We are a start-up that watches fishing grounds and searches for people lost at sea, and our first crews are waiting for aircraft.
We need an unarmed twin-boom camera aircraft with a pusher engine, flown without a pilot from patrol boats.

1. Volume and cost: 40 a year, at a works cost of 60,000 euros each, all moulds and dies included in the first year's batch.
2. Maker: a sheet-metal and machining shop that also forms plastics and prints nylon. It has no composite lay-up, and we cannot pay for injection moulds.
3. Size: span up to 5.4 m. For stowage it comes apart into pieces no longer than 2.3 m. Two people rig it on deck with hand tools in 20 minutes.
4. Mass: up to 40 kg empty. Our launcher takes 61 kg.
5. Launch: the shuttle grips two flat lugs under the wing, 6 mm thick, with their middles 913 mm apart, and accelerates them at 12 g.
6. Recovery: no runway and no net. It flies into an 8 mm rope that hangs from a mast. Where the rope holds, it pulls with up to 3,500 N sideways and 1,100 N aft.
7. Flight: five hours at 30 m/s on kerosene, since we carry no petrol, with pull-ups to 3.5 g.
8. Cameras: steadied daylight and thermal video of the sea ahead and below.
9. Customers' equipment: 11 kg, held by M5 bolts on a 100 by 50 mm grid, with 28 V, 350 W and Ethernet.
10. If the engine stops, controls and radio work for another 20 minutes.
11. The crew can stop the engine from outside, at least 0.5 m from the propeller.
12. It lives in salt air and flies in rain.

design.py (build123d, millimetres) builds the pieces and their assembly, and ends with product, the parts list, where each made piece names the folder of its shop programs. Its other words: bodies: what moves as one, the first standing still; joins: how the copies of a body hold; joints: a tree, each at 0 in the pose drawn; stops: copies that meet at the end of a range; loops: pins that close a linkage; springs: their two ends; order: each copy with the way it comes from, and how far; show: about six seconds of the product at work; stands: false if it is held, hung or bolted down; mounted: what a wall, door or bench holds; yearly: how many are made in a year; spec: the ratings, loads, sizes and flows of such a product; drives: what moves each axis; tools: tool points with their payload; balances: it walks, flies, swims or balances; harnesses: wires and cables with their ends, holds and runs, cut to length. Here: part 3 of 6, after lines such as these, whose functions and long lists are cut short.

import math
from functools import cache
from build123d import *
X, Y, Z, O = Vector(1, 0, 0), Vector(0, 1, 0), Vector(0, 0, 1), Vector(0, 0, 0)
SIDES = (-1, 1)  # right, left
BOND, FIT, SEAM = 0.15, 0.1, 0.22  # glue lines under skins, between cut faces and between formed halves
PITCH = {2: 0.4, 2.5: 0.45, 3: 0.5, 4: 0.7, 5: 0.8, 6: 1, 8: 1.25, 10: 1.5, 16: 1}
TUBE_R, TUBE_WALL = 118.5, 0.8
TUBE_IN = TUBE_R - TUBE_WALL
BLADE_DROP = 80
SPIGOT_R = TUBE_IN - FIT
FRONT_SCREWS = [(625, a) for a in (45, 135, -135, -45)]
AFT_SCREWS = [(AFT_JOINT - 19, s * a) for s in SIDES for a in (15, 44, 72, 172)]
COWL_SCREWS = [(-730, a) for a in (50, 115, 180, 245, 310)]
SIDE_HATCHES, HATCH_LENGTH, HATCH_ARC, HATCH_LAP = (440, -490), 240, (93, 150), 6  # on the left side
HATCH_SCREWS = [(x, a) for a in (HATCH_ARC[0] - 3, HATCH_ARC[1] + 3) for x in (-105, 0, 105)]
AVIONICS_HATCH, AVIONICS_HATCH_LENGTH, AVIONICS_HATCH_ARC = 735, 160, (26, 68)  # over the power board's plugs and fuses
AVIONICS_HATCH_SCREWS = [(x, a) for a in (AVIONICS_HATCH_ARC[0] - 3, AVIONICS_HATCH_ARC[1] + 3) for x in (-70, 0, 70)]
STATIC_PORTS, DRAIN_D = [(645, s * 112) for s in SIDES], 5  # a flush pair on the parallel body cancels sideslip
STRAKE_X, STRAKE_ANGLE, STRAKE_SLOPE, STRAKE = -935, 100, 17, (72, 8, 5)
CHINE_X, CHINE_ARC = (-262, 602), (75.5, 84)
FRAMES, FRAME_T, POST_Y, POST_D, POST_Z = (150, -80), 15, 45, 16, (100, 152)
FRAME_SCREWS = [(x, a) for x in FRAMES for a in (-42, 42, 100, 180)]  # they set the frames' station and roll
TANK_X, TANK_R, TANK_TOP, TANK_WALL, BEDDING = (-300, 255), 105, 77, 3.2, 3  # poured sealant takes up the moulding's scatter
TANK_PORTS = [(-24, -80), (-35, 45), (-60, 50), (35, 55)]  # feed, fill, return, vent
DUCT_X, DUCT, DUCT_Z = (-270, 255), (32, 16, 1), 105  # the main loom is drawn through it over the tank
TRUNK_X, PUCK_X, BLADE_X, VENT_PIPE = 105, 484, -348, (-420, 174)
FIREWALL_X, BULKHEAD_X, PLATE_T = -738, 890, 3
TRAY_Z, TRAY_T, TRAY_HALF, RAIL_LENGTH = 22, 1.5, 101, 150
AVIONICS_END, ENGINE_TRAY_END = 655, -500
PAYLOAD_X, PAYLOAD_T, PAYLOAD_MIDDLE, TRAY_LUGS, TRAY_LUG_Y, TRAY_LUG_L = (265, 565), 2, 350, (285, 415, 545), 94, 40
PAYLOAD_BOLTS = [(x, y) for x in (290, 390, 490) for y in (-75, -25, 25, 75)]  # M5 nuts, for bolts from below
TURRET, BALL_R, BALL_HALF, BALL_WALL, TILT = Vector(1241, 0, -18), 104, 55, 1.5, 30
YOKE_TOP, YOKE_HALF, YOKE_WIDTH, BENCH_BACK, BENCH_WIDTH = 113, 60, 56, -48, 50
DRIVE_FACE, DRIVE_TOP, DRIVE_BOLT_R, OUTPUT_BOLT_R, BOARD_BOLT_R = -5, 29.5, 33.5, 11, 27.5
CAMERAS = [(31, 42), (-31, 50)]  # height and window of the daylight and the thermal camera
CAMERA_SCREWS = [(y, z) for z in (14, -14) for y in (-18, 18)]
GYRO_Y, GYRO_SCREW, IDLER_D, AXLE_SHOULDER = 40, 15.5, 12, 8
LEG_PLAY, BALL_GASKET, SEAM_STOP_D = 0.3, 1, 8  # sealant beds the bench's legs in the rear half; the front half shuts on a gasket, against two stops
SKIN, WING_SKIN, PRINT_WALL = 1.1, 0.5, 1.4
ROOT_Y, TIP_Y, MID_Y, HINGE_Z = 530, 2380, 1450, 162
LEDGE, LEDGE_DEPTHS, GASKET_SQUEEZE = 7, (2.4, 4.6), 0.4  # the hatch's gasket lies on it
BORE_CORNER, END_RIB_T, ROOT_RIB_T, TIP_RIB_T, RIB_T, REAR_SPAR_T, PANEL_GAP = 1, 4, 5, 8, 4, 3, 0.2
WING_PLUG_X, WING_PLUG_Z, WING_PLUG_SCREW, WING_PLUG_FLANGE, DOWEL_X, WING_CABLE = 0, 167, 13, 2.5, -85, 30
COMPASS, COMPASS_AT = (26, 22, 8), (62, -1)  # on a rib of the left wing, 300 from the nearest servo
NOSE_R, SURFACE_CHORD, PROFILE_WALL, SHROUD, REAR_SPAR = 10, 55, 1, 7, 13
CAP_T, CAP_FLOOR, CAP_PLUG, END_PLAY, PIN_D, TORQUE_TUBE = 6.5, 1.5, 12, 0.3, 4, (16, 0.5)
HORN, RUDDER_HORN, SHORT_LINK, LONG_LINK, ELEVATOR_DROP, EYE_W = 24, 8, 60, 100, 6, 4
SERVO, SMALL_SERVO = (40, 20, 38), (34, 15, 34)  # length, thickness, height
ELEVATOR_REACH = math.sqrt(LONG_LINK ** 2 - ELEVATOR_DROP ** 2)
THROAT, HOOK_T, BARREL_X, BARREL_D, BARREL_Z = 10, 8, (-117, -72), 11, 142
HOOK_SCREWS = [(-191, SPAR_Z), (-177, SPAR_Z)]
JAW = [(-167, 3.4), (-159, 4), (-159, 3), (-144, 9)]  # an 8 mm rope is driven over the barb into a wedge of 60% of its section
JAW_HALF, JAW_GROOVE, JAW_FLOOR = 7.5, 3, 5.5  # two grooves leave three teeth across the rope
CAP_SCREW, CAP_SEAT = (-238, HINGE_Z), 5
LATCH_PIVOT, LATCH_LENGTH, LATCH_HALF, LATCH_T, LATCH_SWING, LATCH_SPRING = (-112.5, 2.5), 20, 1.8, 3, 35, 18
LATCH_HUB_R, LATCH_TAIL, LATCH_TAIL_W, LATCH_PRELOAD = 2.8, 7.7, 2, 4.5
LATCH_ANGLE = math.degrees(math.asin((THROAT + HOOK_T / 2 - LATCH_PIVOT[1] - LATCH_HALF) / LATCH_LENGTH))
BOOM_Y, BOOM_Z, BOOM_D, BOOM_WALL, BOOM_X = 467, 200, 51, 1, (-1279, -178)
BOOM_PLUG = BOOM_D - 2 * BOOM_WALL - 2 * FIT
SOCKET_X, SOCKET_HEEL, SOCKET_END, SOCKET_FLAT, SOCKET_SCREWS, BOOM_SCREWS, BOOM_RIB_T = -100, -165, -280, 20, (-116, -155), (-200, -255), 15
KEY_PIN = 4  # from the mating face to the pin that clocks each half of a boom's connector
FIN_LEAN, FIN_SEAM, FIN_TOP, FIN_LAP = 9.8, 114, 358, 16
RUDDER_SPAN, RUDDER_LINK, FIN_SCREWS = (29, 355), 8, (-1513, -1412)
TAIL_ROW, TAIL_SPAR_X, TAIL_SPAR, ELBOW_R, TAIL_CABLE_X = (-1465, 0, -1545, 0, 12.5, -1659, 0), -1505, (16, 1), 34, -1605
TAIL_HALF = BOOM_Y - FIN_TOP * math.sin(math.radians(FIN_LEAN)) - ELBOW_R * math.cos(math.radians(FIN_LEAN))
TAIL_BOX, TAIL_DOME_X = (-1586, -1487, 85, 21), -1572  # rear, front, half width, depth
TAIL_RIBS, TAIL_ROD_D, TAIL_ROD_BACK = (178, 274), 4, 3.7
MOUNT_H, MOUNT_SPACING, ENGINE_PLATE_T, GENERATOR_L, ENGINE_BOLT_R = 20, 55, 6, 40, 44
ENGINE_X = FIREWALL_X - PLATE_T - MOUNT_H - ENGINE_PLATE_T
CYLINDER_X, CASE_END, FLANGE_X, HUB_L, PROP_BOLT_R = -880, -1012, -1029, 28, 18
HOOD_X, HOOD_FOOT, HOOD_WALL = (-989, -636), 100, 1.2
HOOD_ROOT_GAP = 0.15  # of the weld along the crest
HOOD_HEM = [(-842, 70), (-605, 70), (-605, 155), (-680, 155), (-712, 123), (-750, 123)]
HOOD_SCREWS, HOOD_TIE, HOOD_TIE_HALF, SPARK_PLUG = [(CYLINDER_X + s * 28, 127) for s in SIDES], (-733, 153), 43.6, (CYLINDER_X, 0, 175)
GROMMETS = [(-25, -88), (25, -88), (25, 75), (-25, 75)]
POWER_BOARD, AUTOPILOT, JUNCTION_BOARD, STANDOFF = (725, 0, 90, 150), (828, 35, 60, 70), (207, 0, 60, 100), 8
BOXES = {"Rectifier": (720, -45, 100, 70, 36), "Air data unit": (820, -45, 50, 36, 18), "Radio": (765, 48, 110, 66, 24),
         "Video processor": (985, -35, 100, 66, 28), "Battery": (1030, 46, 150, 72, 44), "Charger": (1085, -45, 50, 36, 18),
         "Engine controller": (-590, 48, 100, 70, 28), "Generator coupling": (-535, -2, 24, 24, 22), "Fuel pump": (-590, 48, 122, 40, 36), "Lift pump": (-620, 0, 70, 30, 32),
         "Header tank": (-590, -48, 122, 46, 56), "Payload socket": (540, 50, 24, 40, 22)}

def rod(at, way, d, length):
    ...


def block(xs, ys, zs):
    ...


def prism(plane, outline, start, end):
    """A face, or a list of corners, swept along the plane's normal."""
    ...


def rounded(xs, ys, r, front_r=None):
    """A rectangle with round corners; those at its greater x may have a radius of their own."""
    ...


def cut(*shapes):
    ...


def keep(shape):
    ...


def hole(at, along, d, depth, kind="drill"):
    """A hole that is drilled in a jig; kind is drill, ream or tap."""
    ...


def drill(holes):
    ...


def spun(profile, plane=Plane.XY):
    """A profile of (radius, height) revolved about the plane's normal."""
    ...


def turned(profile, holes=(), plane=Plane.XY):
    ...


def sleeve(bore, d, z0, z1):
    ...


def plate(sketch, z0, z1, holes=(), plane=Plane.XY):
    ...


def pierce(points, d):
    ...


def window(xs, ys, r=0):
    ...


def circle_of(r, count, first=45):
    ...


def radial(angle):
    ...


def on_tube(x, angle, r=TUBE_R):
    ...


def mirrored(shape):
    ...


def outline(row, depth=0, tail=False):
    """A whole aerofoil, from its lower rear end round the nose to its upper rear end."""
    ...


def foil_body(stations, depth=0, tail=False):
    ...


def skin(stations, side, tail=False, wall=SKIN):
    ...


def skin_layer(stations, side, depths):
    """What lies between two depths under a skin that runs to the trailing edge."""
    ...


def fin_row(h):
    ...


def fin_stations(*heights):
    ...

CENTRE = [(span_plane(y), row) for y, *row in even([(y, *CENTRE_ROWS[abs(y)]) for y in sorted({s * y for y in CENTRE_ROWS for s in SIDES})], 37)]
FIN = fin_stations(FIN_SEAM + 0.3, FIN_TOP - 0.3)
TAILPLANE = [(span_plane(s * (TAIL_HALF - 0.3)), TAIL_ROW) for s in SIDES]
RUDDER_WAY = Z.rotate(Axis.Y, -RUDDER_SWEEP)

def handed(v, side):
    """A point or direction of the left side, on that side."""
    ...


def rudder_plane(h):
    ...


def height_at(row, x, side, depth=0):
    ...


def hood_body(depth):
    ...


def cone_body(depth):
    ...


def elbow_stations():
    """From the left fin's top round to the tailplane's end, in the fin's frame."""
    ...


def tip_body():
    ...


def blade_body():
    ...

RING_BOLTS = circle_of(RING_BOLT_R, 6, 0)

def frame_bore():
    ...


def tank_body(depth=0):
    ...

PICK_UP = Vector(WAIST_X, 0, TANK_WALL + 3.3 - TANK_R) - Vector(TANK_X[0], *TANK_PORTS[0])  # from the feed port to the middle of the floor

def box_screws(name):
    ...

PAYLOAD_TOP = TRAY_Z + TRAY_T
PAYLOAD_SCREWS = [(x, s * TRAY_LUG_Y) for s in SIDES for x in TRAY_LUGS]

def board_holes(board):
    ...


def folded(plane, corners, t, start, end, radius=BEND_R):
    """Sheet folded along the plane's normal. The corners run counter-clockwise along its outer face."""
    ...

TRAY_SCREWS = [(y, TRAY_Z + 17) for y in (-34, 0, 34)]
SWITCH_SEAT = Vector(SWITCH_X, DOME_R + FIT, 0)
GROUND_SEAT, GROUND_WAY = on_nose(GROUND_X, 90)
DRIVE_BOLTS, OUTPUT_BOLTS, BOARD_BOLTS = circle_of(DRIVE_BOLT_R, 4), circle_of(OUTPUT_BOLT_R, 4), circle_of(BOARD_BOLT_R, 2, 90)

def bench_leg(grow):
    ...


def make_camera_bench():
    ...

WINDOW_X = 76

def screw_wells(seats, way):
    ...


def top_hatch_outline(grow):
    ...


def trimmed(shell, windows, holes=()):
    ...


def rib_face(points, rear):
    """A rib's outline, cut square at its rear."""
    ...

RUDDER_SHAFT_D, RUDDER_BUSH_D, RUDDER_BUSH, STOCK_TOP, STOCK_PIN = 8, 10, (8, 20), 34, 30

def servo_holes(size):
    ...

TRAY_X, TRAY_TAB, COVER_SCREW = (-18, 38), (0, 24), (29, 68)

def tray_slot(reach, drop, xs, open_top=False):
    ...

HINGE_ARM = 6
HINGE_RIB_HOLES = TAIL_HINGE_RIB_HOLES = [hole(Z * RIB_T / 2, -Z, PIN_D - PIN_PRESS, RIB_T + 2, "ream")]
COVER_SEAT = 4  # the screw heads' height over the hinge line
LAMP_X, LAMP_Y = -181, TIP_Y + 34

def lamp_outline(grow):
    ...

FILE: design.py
@cache
def make_tip_cap_left():
    outer = TIP_Y + THROAT + HOOK_T
    with BuildPart() as cap:
        add(tip_body())
        cut(block((JAW[0][0], -100), (TIP_Y - 1, TIP_Y + THROAT), (120, 200)))  # the rope's throat
        cut(prism(Plane.XZ, [(-232, 153), (-210, 148.5), (-166, 148.5), (-152, 120), (-100, 120), (-100, 150), (-141, 150), (-158, 171.5), (-210, 171.5), (-232, 169)], 1 - TIP_Y, -outer - 0.3))
        cut(block((-232, -168), (TIP_Y, LAMP_Y - 3), (153.5, 168.5)), rod((LAMP_X - 24, TIP_Y, HINGE_Z - 1), Y, 9, 50))
        cut(prism(Plane.XZ, lamp_outline(0.2), -LAMP_Y, -LAMP_Y - 40))
        for out, d in ((0, 4.5), (CAP_SEAT, 7.5)):
            cut(rod((CAP_SCREW[0], TIP_Y + out, CAP_SCREW[1]), Y, d, 70))
    return cap.part


def make_tip_cap_right():
    return mirrored(make_tip_cap_left())


HOOK_SEAT = BARREL_Z - BARREL_D / 2
STOP_PIN_X = -126
STOP_PIN_Y = (LATCH_PIVOT[0] - STOP_PIN_X) * math.tan(math.radians(LATCH_SWING - LATCH_ANGLE)) + (LATCH_HALF + 1) / math.cos(math.radians(LATCH_SWING - LATCH_ANGLE)) - LATCH_PIVOT[1]


def hook_holes(side):
    return [hole((STOP_PIN_X, side * STOP_PIN_Y, HOOK_SEAT), -Z, 2.03, 12, "ream")]


def hook(side):
    with BuildSketch() as arm:
        with BuildLine():
            Polyline((-165, 149), (-202, 149), (-202, 171), (-160, 171), (-141, 146))
            ThreePointArc((-141, 146), (-137, 139.5), (-131, HOOK_SEAT))
            Line((-131, HOOK_SEAT), (-91, HOOK_SEAT))
            ThreePointArc((-91, HOOK_SEAT), (-97, 128), (-108, 125.5))
            ThreePointArc((-108, 125.5), (-130, 127.5), (-147, 135))
            Line((-147, 135), (-165, 149))
        make_face()
    return plate(arm.sketch, -HOOK_T / 2, HOOK_T / 2, hook_holes(side) + HOOK_BOLT_HOLES, Plane.XZ)


HOOK_BOLT_HOLES = [hole((x, HOOK_T / 2, z), -Y, 5.5, HOOK_T + 3) for x, z in HOOK_SCREWS]


def make_hook_left():
    return hook(1)


def make_hook_right():
    return hook(-1)


THROAT_BLOCK_HOLES = [hole((x, 0, 0), Y, 5.5, THROAT + 3) for x, _ in HOOK_SCREWS]
JAW_GROOVE_END = JAW[0][0] + 2


def make_throat_block():
    with BuildPart() as jaw:
        with BuildSketch():
            Polygon((-202, 0), (JAW[0][0], 0), *JAW, (JAW[-1][0], THROAT), (-202, THROAT), align=None)
        extrude(amount=JAW_HALF, both=True)
        with BuildSketch(Plane.XZ), Locations(*[(JAW[-1][0], s * JAW_GROOVE) for s in SIDES]):
            SlotCenterToCenter(2 * (JAW[-1][0] - JAW_GROOVE_END), JAW_GROOVE)
        extrude(amount=-JAW_FLOOR, mode=Mode.SUBTRACT)
        drill(THROAT_BLOCK_HOLES)
    return jaw.part


LATCH_HEEL = LATCH_PIVOT[0] + LATCH_HUB_R
LATCH_BARREL = [(2.25, BARREL_X[0]), (BARREL_D / 2 - 0.5, BARREL_X[0]), (BARREL_D / 2, BARREL_X[0] + 0.5), (BARREL_D / 2, BARREL_X[1] - 2), (BARREL_D / 2 - 2, BARREL_X[1]), (0, BARREL_X[1]),
                (0, LATCH_HEEL + LATCH_SPRING), (2.25, LATCH_HEEL + LATCH_SPRING)]
LATCH_BARREL_HOLES = [hole((LATCH_PIVOT[0], -LATCH_PIVOT[1], BARREL_D / 2), -Z, 2.03, BARREL_D + 1, "ream")]
BARREL_SLOT = 12


def make_latch_barrel():
    with BuildPart() as barrel:
        add(spun(LATCH_BARREL, Plane.YZ))
        cut(block((BARREL_X[0] - 1, BARREL_X[0] + BARREL_SLOT), (-8, 8), (-LATCH_T / 2 - FIT, LATCH_T / 2 + FIT)))
        drill(LATCH_BARREL_HOLES)
    return barrel.part


LATCH_HOLES = [hole(Z * LATCH_T / 2, -Z, 2.05, LATCH_T + 1, "ream")]


def make_latch():
    with BuildSketch() as plan:
        with Locations(Rot(0, 0, LATCH_ANGLE) * Pos(-LATCH_LENGTH / 2, 0)):
            SlotCenterToCenter(LATCH_LENGTH, 2 * LATCH_HALF)
        Circle(LATCH_HUB_R)
        # the flat heel covers the spring's end, and bears on its outer rim as the latch opens
        Polygon((LATCH_HUB_R, 0), (LATCH_HUB_R, LATCH_TAIL), (LATCH_HUB_R - LATCH_TAIL_W, LATCH_TAIL), (-LATCH_HALF, 0), align=None)
    return plate(plan.sketch, -LATCH_T / 2, LATCH_T / 2, LATCH_HOLES)


def make_latch_spring():
    return sleeve(3, 4.2, 0, LATCH_SPRING)


# ---------------------------------------------------------------- booms and tail
BOOM_HOLES = [hole((x, 0, -BOOM_D / 2), Z, 4.5, 4) for x in BOOM_SCREWS] + [hole((SOCKET_END - FIT - KEY_PIN, 0, -BOOM_D / 2), Z, 2.05, 3)]


def make_boom():
    return turned([(r, x) for r, x in ((BOOM_D / 2 - BOOM_WALL, BOOM_X[0]), (BOOM_D / 2, BOOM_X[0]), (BOOM_D / 2, BOOM_X[1]), (BOOM_D / 2 - BOOM_WALL, BOOM_X[1]))], BOOM_HOLES, Plane.YZ)


CONE_PLUG = BOOM_D - 2 * PRINT_WALL - 2 * BOND
BOOM_SLEEVE = [(22.9, -70), (CONE_PLUG / 2, -70), (CONE_PLUG / 2, 0), (BOOM_PLUG / 2, 0.5), (BOOM_PLUG / 2, 60), (22.9, 60)]


def make_boom_sleeve():
    return turned(BOOM_SLEEVE, plane=Plane.YZ)


def fin_spar_at(h):
    return Vector(TAIL_SPAR_X, 0, FIN_TOP) + RUDDER_WAY * ((h - FIN_TOP) / RUDDER_WAY.Z)


RUDDER_SERVO = Location(rudder_plane(RUDDER_LINK)) * Pos(SHORT_LINK, 0, EYE_W / 2 + 5)
FIN_SPAR_FOOT = 45
FIN_SCREW_SEATS = [(x, height_at(fin_row(FIN_SEAM + FIN_LAP / 2), x, 1) + 0.4, FIN_SEAM + FIN_LAP / 2) for x in FIN_SCREWS]


RUDDER_HATCH_SCREWS, RUDDER_HATCH_SEAT = [rudder_plane(RUDDER_LINK).from_local_coords((x, 0, z)) for x, z in ((48, 50), (88, -6))], 3


def rudder_hatch_window(grow):
    """The rudder servo's way out of the left side of either fin"""
    hinge = rudder_plane(RUDDER_LINK)
    return prism(Plane(hinge.origin, hinge.x_dir, -Y), rounded((38 - grow, 101 + grow), (-14 - grow, 58 + grow), 6 + grow), -40, 1)


def tail_cone_holes(side):
    servo = [hole((RUDDER_SERVO * Pos(x, -SMALL_SERVO[1] / 2 + 5, z)).position, -Y, 2.3, 7.5) for x, z in servo_holes(SMALL_SERVO)]
    return [hole(handed(p, side), Y * -side, 5, 11) for p in FIN_SCREW_SEATS] + (servo + [hole(p, -Y, 4, 8) for p in RUDDER_HATCH_SCREWS]) * (side < 0)


@cache
def tail_cone():
    """The boom's cone and the fin's root as one hollow body, with the tongue that the fin's skins lap."""
    hinge = rudder_plane(RUDDER_LINK)
    ahead = prism(hinge, [(12, -30), (500, -30), (500, 30), (12, 30)], -150, 200)
    with BuildPart() as room:
        add(foil_body(fin_stations(3, FIN_SEAM - 3), PRINT_WALL) & Pos(PRINT_WALL, 0, 0) * ahead)
        cut(block((BOOM_X[0] - 3, -1200), (-30, 30), (-5, BOOM_D / 2 + 3)))
        add([cone_body(PRINT_WALL), foil_body(fin_stations(FIN_SEAM - 6, FIN_SEAM + FIN_LAP + 1), SKIN + BOND + PRINT_WALL) & Pos(3, 0, 0) * ahead])
        cut(prism(Plane(fin_spar_at(FIN_SPAR_FOOT), hinge.x_dir, RUDDER_WAY), [(-10, -20), (10, -20), (10, 20), (-10, 20)], -3, 14))
        cut(prism(Plane(fin_spar_at(FIN_SEAM), hinge.x_dir, RUDDER_WAY), [(-10, -20), (10, -20), (10, 20), (-10, 20)], -1, 25))
        cut(prism(hinge, [(-9, -20), (9, -20), (9, 20), (-9, 20)], RUDDER_BUSH[0], 30))
        cut(*[rod((x, s * 6, h), Y * s, 10, 14) for x, _, h in FIN_SCREW_SEATS for s in SIDES], *[rod(h["at"], -Y, 6.6, 20) for h in tail_cone_holes(-1)[2:6]])
        cut(*[rod(p - Y * 30, Y, 9.5, 60) for p in RUDDER_HATCH_SCREWS])
    with BuildPart() as cone:
        add(foil_body(fin_stations(1, FIN_SEAM)) & ahead)
        cut(rod((BOOM_X[0] - FIT, 0, 0), X, BOOM_D + 2 * BOND, 60))
        add([cone_body(0), foil_body(fin_stations(FIN_SEAM - 5, FIN_SEAM + FIN_LAP), SKIN + BOND) & Pos(1, 0, 0) * ahead])
        cut(room.part)
        cut(rod(hinge.origin, RUDDER_WAY, RUDDER_BUSH_D + FIT, 25), rod(fin_spar_at(FIN_SPAR_FOOT), RUDDER_WAY, TAIL_SPAR[0] + 0.2, 120))
    return cone.part


def tail_cone_half(side):
    with BuildPart() as half:
        add(tail_cone())
        keep(block((TAIL_TIP_X, -1200), (side * FIT / 2, side * 40), (-40, 200)))
        drill(tail_cone_holes(side))
        if side > 0:
            cut(rudder_hatch_window(0))
    return half.part


def make_rudder_hatch():
    with BuildPart() as hatch:
        add(tail_cone())
        keep(Pos(0, 1, 0) * rudder_hatch_window(-0.5))
        screw_wells(RUDDER_HATCH_SCREWS, Y)
    return hatch.part


TAIL_TIP_X = -1644  # parted to fit the printer


def make_tail_cone_left():
    return tail_cone_half(1)


def make_tail_cone_right():
    return tail_cone_half(-1)


def make_tail_tip():
    with BuildPart() as tip:
        add(cone_body(0))
        keep(block((-1700, TAIL_TIP_X - FIT / 2), (-30, 30), (-30, 40)))
    return tip.part


def fin_skin_holes(side):
    return [hole(handed(p, side), Y * -side, 4.5, 4) for p in FIN_SCREW_SEATS]


def make_fin_skin_left():
    return trimmed(skin(FIN, 1), [], fin_skin_holes(1))


def make_fin_skin_right():
    return trimmed(skin(FIN, -1), [], fin_skin_holes(-1))


ELBOW_PLUG, PEG = 8, 22
FIN_SPAR_LENGTH, TAIL_SPAR_LENGTH = round((FIN_TOP - FIN_SPAR_FOOT) / RUDDER_WAY.Z - 3), round(2 * TAIL_HALF - 1)


def make_fin_spar():
    return sleeve(TAIL_SPAR[0] - 2 * TAIL_SPAR[1], TAIL_SPAR[0], 0, FIN_SPAR_LENGTH)


def make_tail_spar():
    return sleeve(TAIL_SPAR[0] - 2 * TAIL_SPAR[1], TAIL_SPAR[0], -TAIL_SPAR_LENGTH / 2, TAIL_SPAR_LENGTH / 2)


def make_fin_post():
    ends = [((h - RUDDER_LINK) / RUDDER_WAY.Z, height_at(fin_row(h), fin_row(h)[5] + REAR_SPAR, 1, SKIN + BOND)) for h in (FIN_SEAM + FIN_LAP, FIN_TOP - ELBOW_PLUG - 5)]
    return plate(Face(Wire.make_polygon([(z, -half) for z, half in ends] + ends[::-1])), -RIB_T / 2, RIB_T / 2)


def make_tail_post():
    half = height_at(TAIL_ROW, TAIL_ROW[5] + REAR_SPAR, 1, SKIN + BOND)
    with BuildSketch() as web:
        Rectangle(2 * (TAIL_HALF - ELBOW_PLUG - FIT), 2 * half)
        Rectangle(RIB_T + 2 * FIT, 2 * (HINGE_ARM + FIT), mode=Mode.SUBTRACT)
    return plate(web.sketch, -RIB_T / 2, RIB_T / 2)


def tail_rib_face():
    """About the elevator's hinge."""
    with BuildSketch() as rib:
        add(rib_face([p - X * TAIL_ROW[5] for p in outline(TAIL_ROW, SKIN + BOND)], REAR_SPAR + RIB_T + FIT))
        window((TAIL_ROW[0] - TAIL_ROW[5] - TAIL_ROD_BACK - TAIL_ROD_D / 2 - FIT, 300), (-20, 20))
        pierce([(TAIL_SPAR_X - TAIL_ROW[5], 0)], TAIL_SPAR[0] + 2 * FIT)
        window((TAIL_CABLE_X - TAIL_ROW[5] - 20, TAIL_CABLE_X - TAIL_ROW[5] + 20), (-5.5, 5.5), 5)
    return rib.sketch


def make_tail_rib():
    with BuildSketch() as rib:
        add(tail_rib_face())
        tray_slot(ELEVATOR_REACH, ELEVATOR_DROP, TRAY_TAB)
    return plate(rib.sketch, -RIB_T / 2, RIB_T / 2)


def make_tail_outer_rib():
    return plate(tail_rib_face(), -RIB_T / 2, RIB_T / 2)


def make_tail_edge_rod():
    return turned([(0, -TAIL_SPAR_LENGTH / 2), (TAIL_ROD_D / 2, -TAIL_SPAR_LENGTH / 2), (TAIL_ROD_D / 2, TAIL_SPAR_LENGTH / 2), (0, TAIL_SPAR_LENGTH / 2)])


def make_tail_hinge_rib():
    with BuildSketch() as rib:
        add([tail_rib_face(), rounded((-HINGE_ARM, 24), (-HINGE_ARM, HINGE_ARM), HINGE_ARM - 0.5, 1)])
        tray_slot(ELEVATOR_REACH, ELEVATOR_DROP, TRAY_X, True)
        window((TAIL_SPAR_X - TAIL_ROW[5] - 2, 300), (-20, 20))
    return plate(rib.sketch, -RIB_T / 2, RIB_T / 2, TAIL_HINGE_RIB_HOLES)


TAIL_DOME_LEAD = (TAIL_CABLE_X + 12, 20)
TAIL_UPPER_HOLES = [hole((*TAIL_DOME_LEAD, 14), -Z, 12, 10)]
TAIL_WINDOWS = [rounded((-1580, -1517), (-77, 77), 6), rounded((TAIL_ROW[5] - 5, TAIL_ROW[5] + 12.5), (-14, 14), 3.5)]
TAIL_DRAINS = [hole((x, s * 220, -14), Z, 3.5, 8) for x in (-1600, -1525) for s in SIDES]


def make_tail_upper():
    return trimmed(skin(TAILPLANE, 1), [], TAIL_UPPER_HOLES)


def make_tail_lower():
    return trimmed(skin(TAILPLANE, -1), TAIL_WINDOWS, TAIL_DRAINS)


TAIL_BOX_POSTS = [Vector(TAIL_ROW[5] + ELEVATOR_REACH + COVER_SCREW[0], s * COVER_SCREW[1], -TAIL_BOX[3]) for s in SIDES]


def make_tail_servo_box():
    rear, front, half, depth = TAIL_BOX
    with BuildPart() as box:
        extrude(Pos(0, 0, -depth) * rounded((rear, front), (-half, half), 4), depth - 3, dir=Z)
        cut(prism(Plane.XY, rounded((rear + PRINT_WALL, front - PRINT_WALL), (PRINT_WALL - half, half - PRINT_WALL), 3), PRINT_WALL - depth, 0))
        cut(Pos(0, 0, -BOND) * foil_body(TAILPLANE))
        add([rod(p, Z, 9.5, depth + SERVO[1] / 2 - ELEVATOR_DROP) for p in TAIL_BOX_POSTS])
        cut(*[prism(Plane.XY, rounded((-1573, -1545), (s * 5.5 - 3, s * 5.5 + 3), 2), -30, -18) for s in SIDES], *[rod(p, Z, 3.4, 40) for p in TAIL_BOX_POSTS])
        cut(*[rod(p, Z, 6.5, depth + COVER_SEAT - ELEVATOR_DROP) for p in TAIL_BOX_POSTS])
    return box.part


def fin_place(side):
    return Pos(0, side * BOOM_Y, BOOM_Z) * Rot(side * FIN_LEAN, 0, 0)


def elbow_holes(side):
    end = elbow_stations()[-1][0]
    return [hole(handed(at, side), handed(way, side), PIN_D + 0.05, 10, "ream") for at, way in ((rudder_plane(FIN_TOP).origin, RUDDER_WAY), (end.origin + X * TAIL_ROW[5], -end.z_dir))]


@cache
def make_elbow_left():
    stations = elbow_stations()
    (foot, _), (end, _) = stations[0], stations[-1]
    cells = [block(xs, (-80, 40), (300, 420)) for xs in ((-1638, TAIL_SPAR_X - 11), (TAIL_SPAR_X + 13, -1474))]
    laps = [fin_stations(FIN_TOP - ELBOW_PLUG, FIN_TOP), [(end, TAIL_ROW), (end.offset(ELBOW_PLUG), TAIL_ROW)]]
    with BuildPart() as elbow:
        add(foil_body(stations, 0, True))
        add([(foil_body(lap, SKIN + BOND) & cells[0]) - foil_body([(plane.offset(k), row) for (plane, row), k in zip(lap, (-1, 1))], SKIN + BOND + 1.1) for lap in laps])
        room = foil_body([(foot.offset(-0.5), stations[0][1]), *stations[1:-1], (end.offset(0.5), TAIL_ROW)], SKIN + BOND + 1.3)
        cut(*[room & Pos(1, 0, 0) * c for c in cells])
        add([rod(fin_spar_at(FIN_TOP + 3), -RUDDER_WAY, TAIL_SPAR[0] - 2 * TAIL_SPAR[1] - 0.2, PEG + 6), rod(end.origin + X * TAIL_SPAR_X - end.z_dir, end.z_dir, TAIL_SPAR[0] - 2 * TAIL_SPAR[1] - 0.2, PEG)])
        drill(elbow_holes(1))
    return elbow.part


def make_elbow_right():
    return mirrored(make_elbow_left())


# ---------------------------------------------------------------- power module
MOUNTS, ENGINE_BOLTS = circle_of(MOUNT_SPACING * math.sqrt(2), 4), circle_of(ENGINE_BOLT_R, 4)
FIREWALL_HOLES = [hole((FIREWALL_X, *p), -X, 3, 4.5, "tap") for p in TRAY_SCREWS]


def make_firewall():
    with BuildSketch() as disc:
        Circle(SPIGOT_R - 0.2)
        pierce(RING_BOLTS, 5.5)
        pierce(MOUNTS, 6.6)
        pierce(GROMMETS, 20)
    return plate(disc.sketch, FIREWALL_X - PLATE_T, FIREWALL_X, FIREWALL_HOLES, Plane.YZ)


def make_engine_plate():
    with BuildSketch() as star:
        Circle(50)
        for angle in (45, -45):
            SlotCenterToCenter(2 * math.sqrt(2) * MOUNT_SPACING, 26, rotation=angle)
        pierce(MOUNTS + ENGINE_BOLTS, 6.6)
        pierce([(0, 0)], 56)
    return plate(star.sketch, ENGINE_X, ENGINE_X + ENGINE_PLATE_T, plane=Plane.YZ)


HOOD_SEAT, HOOD_TIE_HEAD, HOOD_BUSH = 44.65, 45.8, (4, 4.7)  # two ceramic bushes meet in each of the hood's holes at the cylinder: it is neither heated nor squeezed there
HOOD_STACK = HOOD_SEAT + 2 * HOOD_BUSH[1]


def hood_windows():
    hem = Face(Wire.make_polygon(HOOD_HEM))
    return [hem.fillet_2d(8.5, hem.vertices()), Pos(SPARK_PLUG[0], SPARK_PLUG[2]) * Face(Wire.make_circle(15))]


def hood_holes(side):
    return [hole((x, side * 51, z), Y * -side, 4.5 if (x, z) == HOOD_TIE else 7.2, 10) for x, z in HOOD_SCREWS + [HOOD_TIE]]


def hood_half(side):
    """Cooling air comes in at the open front, and leaves behind the cylinder."""
    with BuildPart() as shell:  # formed in halves that are welded along its crest
        add(hood_body(0) & block(HOOD_X, (side * HOOD_ROOT_GAP / 2, side * 60), (HOOD_FOOT, 300)))
        cut(hood_body(HOOD_WALL))
        cut(*[prism(Plane.XZ, w, -60, 60) for w in hood_windows()[:1 if side > 0 else 2]])
        drill(hood_holes(side))
    return shell.part


def make_hood_left():
    return hood_half(1)


def make_hood_right():
    return hood_half(-1)


SHIELD_T, SHIELD_BEND, SHIELD_TOP, SHIELD_LIP, SHIELD_TAB = 0.5, 1, 157, 34, (CYLINDER_X - 27, CYLINDER_X + 27)


def shield_outline(top):
    with BuildSketch() as shield:
        with Locations(MUFFLER[::2]):
            Ellipse(104, 61)
        add(rounded(SHIELD_TAB, (HOOD_FOOT, top), 1))
        window((-1000, -700), (0, HOOD_FOOT - 4))
        pierce(HOOD_SCREWS, 4.5)
    return shield.face()


def make_heat_shield():
    with BuildPart() as shield:  # air passes on both sides of it, and its lip shades the plug cap
        add(folded(Plane.YZ, [(-HOOD_STACK, 0), (-HOOD_STACK, SHIELD_TOP), (-HOOD_STACK - SHIELD_LIP, SHIELD_TOP)], SHIELD_T, -1000, -700, SHIELD_BEND))
        keep(prism(Plane.XZ, shield_outline(SHIELD_TOP + 5), 0, 100))
        fillet(shield.edges().group_by(Axis.Y)[0].filter_by(Axis.Z), 1)
    return shield.part


HOOD_SPACER = [(0, -HOOD_TIE_HALF), (4, -HOOD_TIE_HALF), (4, HOOD_TIE_HALF), (0, HOOD_TIE_HALF)]
HOOD_SPACER_HOLES = [hole(Z * s * HOOD_TIE_HALF, Z * -s, 4, 9, "tap") for s in SIDES]


def make_hood_spacer():
    return turned(HOOD_SPACER, HOOD_SPACER_HOLES)


# ---------------------------------------------------------------- circuit boards
def circuit_board(board):
    _, _, length, width = board
    with BuildSketch() as card:
        Rectangle(length, width)
        pierce(board_holes((0, 0, length, width)), 3.2)
    return plate(card.sketch, 0, 1.6)


def make_power_board():
    return circuit_board(POWER_BOARD)


def make_autopilot_board():
    return circuit_board(AUTOPILOT)


def make_junction_board():
    return circuit_board(JUNCTION_BOARD)

# ---------------------------------------------------------------- bought parts
HEADS = {"ISO4762": {2.5: (4.5, 2.5, 2), 3: (5.5, 3, 2.5), 4: (7, 4, 3), 5: (8.5, 5, 4), 6: (10, 6, 5), 8: (13, 8, 6)},
         "ISO7380": {3: (5.7, 1.65, 2), 4: (7.6, 2.2, 2.5), 5: (9.5, 2.75, 3)}, "TAPPING": {2.2: (4, 1.6, 1.3), 2.9: (5.5, 2.4, 1.8)}}


@cache
def make_screw(standard, d, length):
    head, high, key = HEADS[standard][d]
    crown = [(head / 2, high * 0.9), (head * 0.45, high)] if standard == "ISO4762" else [(head / 2, high * 0.15), (head * 0.455, high * 0.4), (head * 0.24, high)]
    with BuildPart() as screw:
        add(spun([(0, -length), (d * 0.38, -length), (d / 2, d * 0.12 - length), (d / 2, 0), (head / 2, 0), *crown, (0, high)]))
        cut(prism(Plane.XY, circle_of(key / math.sqrt(3), 6, 0), high / 2, high))
    return screw.part


def make_nut(d, flats, high):
    with BuildSketch() as nut:
        RegularPolygon(flats / 2, 6, major_radius=False)
        Circle(d / 2, mode=Mode.SUBTRACT)
    return plate(nut.sketch, 0, high)


def make_pin(d, length):
    return turned([(0, 0), (d * 0.4, 0), (d / 2, d / 10), (d / 2, length - d / 10), (d * 0.4, length), (0, length)])


def make_insert(d, length):
    return sleeve(d, d + 1, -length, 0)


CLINCH = {3: (4.2, 6.3, 1.5), 4: (5.4, 7.9, 2), 5: (6.4, 8.7, 2)}  # shank, body, height


def make_clinch_nut(d):
    shank, body, high = CLINCH[d]
    return turned([(d / 2, -0.9), (shank / 2, -0.9), (shank / 2, 0), (body / 2, 0), (body / 2, high), (d / 2, high)])


def make_mount_nut():
    with BuildPart() as nut:
        add([make_nut(6, 10, 5.2), spun([(3, 5.2), (4.7, 5.2), (4, 7), (3, 7)])])
    return nut.part


def make_cable_bush():
    return turned([(3.5, -1), (5.6, -1), (5.6, 0), (4.9, 0), (4.9, TIP_RIB_T), (3.5, TIP_RIB_T)])


def make_standoff():
    return sleeve(3, 4.2, 0, STANDOFF)


def make_module_screw():
    with BuildPart() as screw:
        add(spun([(0, -10), (3, -10), (3, 0), (14, 0), (14, 0.6), (9, 1.8), (0, 2)]))
        cut(block((-7, 7), (-0.8, 0.8), (0.8, 3)))
    return screw.part


def make_box(name):
    _, _, length, width, high = BOXES[name]
    with BuildPart() as box:
        extrude(rounded((-length / 2, length / 2), (-width / 2, width / 2), 4), high, dir=Z)
        chamfer(box.edges().group_by(Axis.Z)[-1], 1.5)
        extrude(rounded((-length / 2 - 10, length / 2 + 10), (-width / 2, width / 2), 3), 3.5, dir=Z)
        cut(*[rod((x - BOXES[name][0], y - BOXES[name][1], 0), Z, 3.4, 4) for x, y in box_screws(name)])
        if name == "Rectifier":  # its fins stand in the air that passes from the nose's scoops to the vent screens
            cut(*[block((-length, length), (y - 2.5, y + 2.5), (high - 12, high)) for y in range(-28, 29, 7)])
    return box.part


def make_servo_case(size):
    length, thickness, height = size
    lugs = (-thickness / 2, thickness / 2) if size == SERVO else (5 - thickness / 2, 8 - thickness / 2)
    with BuildPart() as case:
        extrude(rounded((-thickness / 2, length - thickness / 2), (-thickness / 2, thickness / 2), 2), height, dir=Z)
        add(block((-thickness / 2 - 7, length - thickness / 2 + 7), lugs, (3, height - 3)))
        cut(rod(O, Z, 6.1, 6), *[rod((x, -20, z), Y, 3.2, 40) for x, z in servo_holes(size)])
    return case.part


def make_servo_arm(radius):
    with BuildPart() as arm:
        add([rod(Z * -5, Z, 6, 10.9), rod(Z * -5, Z, 10, 4.9), prism(Plane.XY, rounded((-3, 3), (-3, radius + 3), 2.9), -5, -1)])
        cut(rod((0, radius, -5), Z, 2.5, 4))
    return arm.part


ROD_BALL_R = 2.7


def make_pushrod(length):
    with BuildPart() as link:
        add(rod(O, X, 2.5, length))
        for x, way in ((0, X), (length, -X)):
            add([rod((x, 0, -1.5), Z, 7, 3), rod((x, 0, 0), way, 2.9, 14)])
            cut(Pos(x, 0, 0) * Solid.make_sphere(ROD_BALL_R + 0.02))
    return link.part


def make_rod_ball():
    with BuildPart() as ball:
        Sphere(ROD_BALL_R)
        keep(rod(Z * -EYE_W / 2, Z, 8, EYE_W))
        add(rod(Z * -EYE_W / 2, -Z, 2.5, 4))
        cut(prism(Plane.XY, circle_of(2 / math.sqrt(3), 6, 0), 0, EYE_W / 2))
    return ball.part


def make_wing_connector(rib):
    with BuildPart() as connector:
        add(spun([(0, 0), (8, 0), (8, 10), (6.5, 10), (6.5, 16), (0, 16)]))
        add(prism(Plane.XY, rounded((-WING_PLUG_SCREW - 4, WING_PLUG_SCREW + 4), (-10, 10), 6), rib, rib + WING_PLUG_FLANGE))
        cut(*[rod(X * s * WING_PLUG_SCREW, Z, 3.2, 10) for s in SIDES])
    return connector.part


def make_boom_connector(d):
    return turned([(0, 0), (d / 2, 0), (d / 2, 2 * KEY_PIN), (8, 2 * KEY_PIN), (8, 14), (0, 14)], [hole((d / 2, 0, KEY_PIN), -X, 2.05, 8)])


def make_tank_bedding():
    with BuildPart() as bedding:
        extrude(Plane.YZ * frame_bore(), FRAME_T / 2, both=True)
        cut(Pos(-FRAMES[0], 0, 0) * tank_body())
    return bedding.part


def make_pick_up():
    return turned([(2, -PICK_UP.length), (3, -PICK_UP.length), (3, -12), (3.95, -12), (3.95, 0.7), (6, 0.7), (6, 3), (2.5, 3), (2.5, 7), (1.5, 7), (1.5, -12), (2, -12)])


def make_hatch_gasket():
    with BuildPart() as gasket:
        add(skin_layer(CENTRE, 1, (PRINT_WALL - GASKET_SQUEEZE, LEDGE_DEPTHS[0])))
        keep(prism(Plane.XY, top_hatch_outline(-1.5) - top_hatch_outline(0.5 - LEDGE), 143, 250))
    return gasket.part


def make_ball_gasket():
    with BuildSketch(Plane.YZ.offset(-GASKET_SQUEEZE)) as rim:
        for depth, mode in ((0, Mode.ADD), (BALL_WALL, Mode.SUBTRACT)):
            with BuildSketch(mode=mode):
                Circle(BALL_R - depth)
                Rectangle(2 * (BALL_HALF - depth), 3 * BALL_R, mode=Mode.INTERSECT)
    with BuildPart() as gasket:
        extrude(rim.sketch, BALL_GASKET + GASKET_SQUEEZE, dir=X)
        add([rod(Y * s * BALL_HALF, Y * -s, BENCH_WIDTH + 2 * BALL_GASKET, BALL_WALL) for s in SIDES])
        cut(prism(Plane.XZ, bench_leg(-GASKET_SQUEEZE), -60, 60), block((-60, -GASKET_SQUEEZE), (-60, 60), (-60, 60)))
    return gasket.part


def make_bench_sealant():
    with BuildPart() as sealant:
        add(prism(Plane.XZ, bench_leg(LEG_PLAY), BALL_HALF - BALL_WALL, BALL_HALF))
        cut(make_camera_bench(), block((-GASKET_SQUEEZE, 60), (-60, 60), (-60, 60)), rod(O, -Y, 3 * OUTPUT_BOLT_R, 60))
    return sealant.part


def make_ball_vent():
    return turned([(0, 0), (5, 0), (5, 0.3), (0, 0.3)])


def make_bolt_plug():
    return turned([(6.5, -2.4), (8, -2.4), (8.4, -1.4), (8, -1.3), (8, 0.05), (10, 0.05), (9, 0.9), (0, 0.9), (0, 0), (6.5, 0)])


def make_hood_bush():
    return turned([(2.15, 0), (5.5, 0), (5.5, HOOD_BUSH[0]), (3.5, HOOD_BUSH[0]), (3.5, HOOD_BUSH[1]), (2.15, HOOD_BUSH[1])])


def make_compass():
    length, width, high = COMPASS
    return plate(rounded((-length / 2, length / 2), (-width / 2, width / 2), 2), 0, high)


def make_gyro():
    with BuildPart() as gyro:
        extrude(rounded((-GYRO_SCREW - 3.5, GYRO_SCREW + 3.5), (-8, 8), 2), 2, dir=Z)
        extrude(rounded((-12, 12), (-8, 8), 1), 10, dir=Z)
        cut(block((-6, 6), (-8, 8), (0, 1)), *[rod(X * s * GYRO_SCREW, Z, 2.7, 2) for s in SIDES])
    return gyro.part


def idler_ball(r):
    return Pos(0, 0, PLATE_T / 2) * Solid.make_sphere(r)


def make_idler_bearing_outer():
    with BuildPart() as ring:
        add(rod(O, Z, IDLER_D, PLATE_T))
        cut(idler_ball(4.02))
    return ring.part


def make_idler_bearing_inner():
    with BuildPart() as ring:
        add(idler_ball(4))
        keep(sleeve(4, IDLER_D, -1, PLATE_T + 1))
    return ring.part


def make_tip_lamp():
    with BuildPart() as lamp:
        add(Solid.make_loft([Wire([Edge.make_ellipse(40 * k, 16 * k, Plane.XY.offset(z))]) for z, k in ((0, 1), (7, 0.98), (14, 0.84), (19, 0.58), (22, 0.2))]))
    return lamp.part


def make_window(d):
    return turned([(0, 0), (d / 2, 0), (d / 2, 2), (0, 2)])


def make_static_port():
    return turned([(0.6, -0.9), (1.45, -0.9), (1.45, 0), (5, 0), (5, 2), (1.6, 2), (1.6, 8), (0.6, 8)])


def make_nose_breather():
    return turned([(0, -10), (4, -10), (4, 0), (6.5, 0), (6, 1.2), (3.5, 2.6), (0, 3)])


def make_satellite_antenna():
    with BuildPart() as puck:
        add(rod(Z * 108, Z, 76, 28))
        fillet(puck.edges().sort_by(Axis.Z)[-1], 7)
        cut(rod(X * -50, X, 2 * TUBE_R + 0.04, 100).rotate(Axis.X, 180))
        add(rod(Z * 106, Z, 10, 15))
    return puck.part


def make_blade_antenna():
    with BuildPart() as blade:
        add(Solid.make_loft([Wire([Edge.make_ellipse(half, thick, Plane((x, 0, z)))]) for x, z, half, thick in ((0, 0, 16, 7), (-77, -BLADE_DROP, 14, 3))], True))
        add(rod(O, Z, 10, 12))
    return blade.part


def make_tail_antenna():
    with BuildPart() as dome:
        add(Solid.make_sphere(55, Plane((TAIL_DOME_X, 0, -24))))
        keep(block((-1700, -1400), (-60, 60), (5, 40)))
        cut(Pos(0, 0, BOND) * foil_body(TAILPLANE))
    return dome.part


def make_nipple(d, length=6):
    return turned([(1.25, -length), (d / 2, -length), (d / 2, 0), (d / 2 + 2, 0), (d / 2 + 2, 3), (2.5, 3), (2.5, 7), (1.25, 7)])


def make_panel_socket():
    return turned([(0, -22), (6, -22), (6, -14), (8, -14), (8, 0), (9.5, 0), (9.5, 0.8), (5, 0.8), (5, -2), (0, -2)])


def make_drive_board():
    with BuildPart() as board:
        add([rod(O, Z, 60, 1.6), block((-18, -12), (-10, 10), (1.6, 6.6)), block((-5, 5), (-5, 5), (1.6, 3))])
        cut(*[rod((*p, 0), Z, 2.7, 2) for p in BOARD_BOLTS])
    return board.part


def make_circlip():
    with BuildPart() as clip:
        add(sleeve(28.6, 34.5, 7, 8.5))
        cut(block((0, 20), (-1.5, 1.5), (6, 10)))
    return clip.part


def make_motor_stator():
    return turned([(18, 9.5), (23, 9.5), (23, 13.5), (25, 13.5), (25, 21.5), (23, 21.5), (23, 25.5), (18, 25.5), (18, 21.5), (17.5, 21.5), (17.5, 13.5), (18, 13.5)])


def make_slip_ring_body():
    return turned([(3.05, 4), (6.25, 4), (6.25, DRIVE_TOP), (0, DRIVE_TOP), (0, 20), (3.05, 20)])


def make_slip_ring_rotor():
    return turned([(0, -12), (3, -12), (3, -4), (6.95, -4), (6.95, 3.9), (3, 3.9), (3, 19.9), (0, 19.9)])


def make_tilt_axle():
    with BuildPart() as axle:  # the idler floats along its shoulder and swivels, so the drive's bearing alone locates the ball
        add(spun([(0, -AXLE_SHOULDER - 6), (1.5, -AXLE_SHOULDER - 6), (1.5, -AXLE_SHOULDER), (1.985, -AXLE_SHOULDER), (1.985, 0), (3.5, 0), (3.5, 3), (0, 3)]))
        cut(prism(Plane.XY, circle_of(1.45, 6), 1, 3))
    return axle.part


def make_camera(width, high, length, lens):
    with BuildPart() as camera:
        extrude(Plane.YZ * rounded((-width / 2, width / 2), (-high / 2, high / 2), 4), length, dir=X)
        add(rod(O, X, lens, WINDOW_X - BENCH_BACK - PLATE_T - 5))
        cut(rod(X * (WINDOW_X - BENCH_BACK - PLATE_T - 7), X, lens - 6, 5), *[rod((0, y, z - CAMERAS[0][0]), X, 3, 7) for y, z in CAMERA_SCREWS[:2]])
    return camera.part


def make_buffer(d, high, thread, stud=0):
    with BuildPart() as buffer:
        add(spun([(0, 0), (d / 2, 0), (d / 2, 2), (d / 2 - 1, high / 2), (d / 2, high - 2), (d / 2, high), (0, high)]))
        cut(rod(Z * high, -Z, thread, thread + 1))
        add(rod(O, -Z, thread, stud)) if stud else cut(rod(O, Z, thread, thread + 1))
    return buffer.part


def make_grommet():
    return turned([(6, -1.5), (11.2, -1.5), (11.2, 0), (10, 0), (10, PLATE_T), (11.2, PLATE_T), (11.2, PLATE_T + 1.5), (6, PLATE_T + 1.5)])


CASE_X = ENGINE_X - GENERATOR_L
MUFFLER, MUFFLER_SCREWS = (-878, -60, 88), (-895, -865)


def make_engine():
    with BuildPart() as engine:
        add(spun([(0, CASE_X), (52, CASE_X), (52, CASE_X - 14), (40, CASE_X - 20), (50, -845), (50, -915), (38, -935), (38, -985), (44, -988), (44, CASE_END + 6), (30, CASE_END), (0, CASE_END)], Plane.YZ))
        add([rod((CYLINDER_X, 0, 30), Z, 62, 132), rod((CYLINDER_X, 0, 160), Z, 30, 22), rod(SPARK_PLUG, -Y, 10, 40)])
        add([prism(Plane.XY, rounded((CYLINDER_X - 48, CYLINDER_X + 48), (-42, 42), 20), z, z + 2) for z in range(68, 160, 9)])  # cooling fins
        add([block((CYLINDER_X - 24, CYLINDER_X + 24), (MUFFLER[1], 0), (72, 91)), *[rod((x, -HOOD_SEAT, z), Y, 9, 2 * HOOD_SEAT) for x, z in HOOD_SCREWS]])  # exhaust port, hood bosses
        add([rod((CYLINDER_X, 0, 0), Y, 40, 78), rod((CYLINDER_X, 78, 0), Y, 64, 24), block((-865, -835), (52, 76), (-10, 10)), block((-870, -845), (12, 38), (-58, -30))])  # throttle, filter, injector, socket
        cut(rod((CASE_X, 0, 0), -X, 20.1, 220), *[rod((CASE_X, *p), -X, 6, 12) for p in ENGINE_BOLTS], *[rod((x, MUFFLER[1], 83), Y, 5, 12) for x in MUFFLER_SCREWS],
            *[rod((x, s * HOOD_SEAT, z), Y * -s, 4, 9) for s in SIDES for x, z in HOOD_SCREWS])
    return engine.part


def make_plug_cap():
    return turned([(4.85, 22), (10, 22), (10, 58), (7, 64), (0, 64), (0, 40), (4.85, 40)], plane=Plane(SPARK_PLUG, X, -Y))


PROP_BOLTS = circle_of(PROP_BOLT_R, 6, 0)


ROTOR_X, ROTOR_L = CASE_X + 6, 24


def rotor_seat(play):
    """The crankshaft's nose, with its driving flat."""
    return rod(O, Z, 16 + play, ROTOR_L) & block((-9, 9), (-9, 6.5 + play / 2), (0, ROTOR_L))


def make_generator_rotor():
    with BuildPart() as rotor:
        add(rod(O, Z, 60.8, ROTOR_L))
        cut(rotor_seat(0.03))
    return rotor.part


def make_crankshaft():
    with BuildPart() as shaft:
        add(spun([(0, ROTOR_X), (10, ROTOR_X), (10, CASE_END - 0.2), (28, CASE_END - 0.2), (32, CASE_END - 6), (32, FLANGE_X), (6, FLANGE_X), (6, FLANGE_X - HUB_L - 4), (0, FLANGE_X - HUB_L - 4)], Plane.YZ))
        add(Plane.YZ.offset(ROTOR_X - 0.5) * rotor_seat(0))
        cut(rod(X * (ROTOR_X + ROTOR_L), -X, 6, 14), *[rod((FLANGE_X, *p), X, 5, 12) for p in PROP_BOLTS])
    return shaft.part


def make_generator_stator():
    with BuildPart() as stator:
        add([spun([(31, ENGINE_X), (52, ENGINE_X), (52, CASE_X), (31, CASE_X)], Plane.YZ), block((CASE_X + 8, ENGINE_X - 8), (-34, -16), (-56, -36))])
        cut(*[rod((CASE_X, *p), X, 6.6, GENERATOR_L) for p in ENGINE_BOLTS])
    return stator.part


def make_muffler():
    x, y, z = MUFFLER
    with BuildPart() as muffler:
        add(Solid.make_loft([Wire([Edge.make_ellipse(a, b, Plane((x, y - out, z), X, -Y))]) for out, a, b in ((0, 106, 62), (4, 106, 62), (5, 101, 58), (22, 100, 57), (29, 93, 51), (32, 76, 38))], True))
        add([rod((x - 62, y - 24, z - 6), -Y, 16, 12), rod((x - 72, y - 14, z - 30), (-0.5, 0, -1), 20, 32)])  # drain plug, tail pipe
        add([prism(Plane.XZ, rounded((x + dx - 8, x + dx + 8), (z, z + high), 7), -y, 3 - y) for dx, high in ((-40, 77), (37, 87))])  # lugs
        cut(*[rod((sx, y, 83), -Y, 5.5, 40) for sx in MUFFLER_SCREWS], *[rod((sx, y - 26, 83), -Y, 10, 10) for sx in MUFFLER_SCREWS])
    return muffler.part


def make_propeller():
    with BuildPart() as propeller:
        add(rod(O, -X, 68, HUB_L))
        add([blade_body().rotate(Axis.X, 120 * k) for k in range(3)])
        cut(rod(O, -X, 12.1, HUB_L), *[rod((0, *p), -X, 5.3, HUB_L) for p in PROP_BOLTS])
    return propeller.part


def make_hub_plate():
    with BuildSketch() as disc:
        Circle(28)
        pierce([(0, 0)], 12.2)
        pierce(PROP_BOLTS, 5.5)
    return plate(disc.sketch, -4, 0, plane=Plane.YZ)


# ---------------------------------------------------------------- where the copies stand
GREY, DARK, BLACK, ALU, STEEL = "#c9c9cb paint", "#33363a paint", "black plastic", "aluminium", "stainless steel"
AL, HARD_AL, SHEET_AL, STAINLESS = "aluminium 6061-T6", "aluminium 7075-T6", "aluminium 5052-H32", "stainless steel 304"
PIECES, PLACES = {}, {}


def at(point, way=Z, x_way=None):
    return Location(Plane(origin=Vector(point), x_dir=x_way, z_dir=way))


def made(name, material, finish, places=(Location(),)):
    PIECES[name], PLACES[name] = {"folder": name.lower().replace(" ", "_"), "material": material, "finish": finish}, list(places)


def bought(name, what, places, finish=None, grams=None, material="aluminium", threads=(), **more):
    PIECES[name], PLACES[name] = {"bought": what, **more}, list(places)
    if finish:
        PIECES[name]["finish"] = finish
    if grams:
        PIECES[name].update(grams=grams, material=material)
    if threads:
        PIECES[name]["threads"] = list(threads)


def thread(d, start, way, length, male=False):
    return {"male": male, "d": d, "pitch": PITCH[d], "from": list(Vector(start)), "to": list(Vector(start) + way * length)}


def each(name, *numbers):
    return [f"{name}-{n}" for n in numbers or range(1, len(PLACES[name]) + 1)]


def share(name, k, parts=2):
    """The copies that belong to the k-th of several like assemblies."""
    count = len(PLACES[name]) // parts
    return each(name)[(k - 1) * count:k * count]


def flipped(place):
    """The places on the right and the left wing of a piece that is alike above and below."""
    p = Plane(place)
    return [at(handed(p.origin, -1), -handed(p.z_dir, -1), handed(p.x_dir, -1)), place]


def round_tube(screws, r=TUBE_R):
    return [at(on_tube(x, a, r), radial(a), X) for x, a in screws]


# Fuselage
for name in ("Centre tube", "Avionics tube", "Aft tube", "Cowl", "Centre strap", "Avionics strap", "Aft strap"):
    made(name, AL, GREY)
for name in ("Front ring", "Aft ring", "Engine ring", "Nose ring", "Payload tray", "Nose bulkhead", "Firewall", "Engine plate", "Junction deck"):
    made(name, AL, ALU)
for name in ("Avionics tray", "Engine tray", "Turret deck"):
    made(name, SHEET_AL, ALU)
for name in ("Saddle front", "Saddle rear", "Panel frame", "Side panel", "Top hatch", "Boom fairing left", "Boom fairing right", "Servo cover left", "Servo cover right"):
    made(name, "PA12", GREY)
for name in ("Service panel", "Tip cap left", "Tip cap right"):
    made(name, "PA12", DARK)
for name in ("Nose left", "Nose right", "Centre upper", "Centre lower"):
    made(name, "PC", GREY)
for name in ("Wing upper left", "Wing upper right", "Wing lower left", "Wing lower right"):
    made(name, SHEET_AL, GREY)
made("Side hatch", AL, GREY, [Pos(x, 0, 0) for x in SIDE_HATCHES])
made("Hatch rail", AL, ALU, round_tube([(x, a) for x in SIDE_HATCHES for _, a in HATCH_SCREWS[::3]], TUBE_IN - 0.13))
made("Avionics hatch", AL, GREY, [Pos(AVIONICS_HATCH, 0, 0)])
made("Avionics rail", AL, ALU, round_tube([(AVIONICS_HATCH, a) for _, a in AVIONICS_HATCH_SCREWS[::3]], TUBE_IN - 0.13))
made("Cowl strake", "PA12", GREY, [p * Rot(0, 0, s * STRAKE_SLOPE) for s in SIDES for p in round_tube([(STRAKE_X, s * STRAKE_ANGLE)], TUBE_R + FIT / 2)])
made("Vent screen", AL, "#6f7072 paint", [Rot(s * 90, 0, 0) for s in SIDES])
made("Chine", "PC", GREY, [Pos(CHINE_X[1], 0, 0) * Rot(0, 0, 180), Pos(CHINE_X[0], 0, 0)])
made("Tray rail", "PC", BLACK, [Pos(x, 0, 0) * Rot(0, 0, a) for x in (ENGINE_TRAY_END - RAIL_LENGTH / 2, AVIONICS_END + RAIL_LENGTH / 2) for a in (180, 0)])
made("Tray lug", AL, ALU, [Pos(x, 0, 0) * Rot(0, 0, a) for x in TRAY_LUGS for a in (180, 0)])
made("Wing frame", AL, ALU, [Pos(x, 0, 0) for x in FRAMES])
made("Wing post", HARD_AL, ALU, [Pos(x, s * POST_Y, POST_Z[0]) for x in FRAMES for s in SIDES])
made("Fuel tank", "PA6", "white plastic")
made("Loom duct", "PC", BLACK, [Pos(0, 0, DUCT_Z)])
bought("Tank bedding", "polysulphide sealant, poured", PLACES["Wing frame"], "black rubber", 40, "rubber")
bought("Frame screw", "ISO7380 M4x8", round_tube(FRAME_SCREWS))
bought("Hatch screw", "ISO7380 M3x6", round_tube([(x + dx, a) for x in SIDE_HATCHES for dx, a in HATCH_SCREWS] + [(AVIONICS_HATCH + dx, a) for dx, a in AVIONICS_HATCH_SCREWS], TUBE_R + TUBE_WALL))
bought("Module screw", "large-head slotted screw M6x10, head 28", round_tube(FRONT_SCREWS), "#86878a paint", 9, STEEL, [thread(6, O, -Z, 10, True)])
bought("Aft joint screw", "ISO7380 M5x8", round_tube(AFT_SCREWS))
bought("Cowl screw", "ISO7380 M4x8", round_tube(COWL_SCREWS))
bought("Payload screw", "ISO4762 M5x10", [at((*p, PAYLOAD_TOP - PAYLOAD_T), -Z) for p in PAYLOAD_SCREWS])
bought("Payload nut", "CLINCH M5", [Pos(*p, PAYLOAD_TOP) for p in PAYLOAD_BOLTS])
bought("Pick-up", "bond-in tank fitting 8 mm with a dip tube of 280 mm", [at((TANK_X[0], *TANK_PORTS[0]), -PICK_UP)], "white plastic", 8, "PA6")
bought("Tank nipple", "bond-in tank fitting 8 mm for 6 mm hose", [at((TANK_X[0], *p), -X) for p in TANK_PORTS[1:3]], "brass", 5, "brass")
bought("Vent valve", "bond-in float vent valve 8 mm: air passes both ways, fuel is shut in", [at((TANK_X[0], *TANK_PORTS[3]), -X)], "brass", 9, "brass")
bought("Vent nipple", "bond-in vent fitting 6 mm for 6 mm hose", [at(on_tube(*VENT_PIPE, TUBE_IN - 0.12), -radial(VENT_PIPE[1]))], "brass", 4, "brass")
bought("Static port", "bond-in flush static port for 4 mm hose", [at(on_tube(x, a, TUBE_IN - 0.12), -radial(a)) for x, a in STATIC_PORTS], GREY, 1)
BUSHING = [thread(16, O, -Z, 14, True)]
bought("Master switch", "flush key switch M16, 28 V 15 A", [at(SWITCH_SEAT, Y)], STEEL, 24, threads=BUSHING)
bought("Ground socket", "keyed ground power socket M16 with flush cap, 2 poles 28 V 25 A", [at(GROUND_SEAT + GROUND_WAY * FIT, GROUND_WAY)], STEEL, 22, threads=BUSHING)
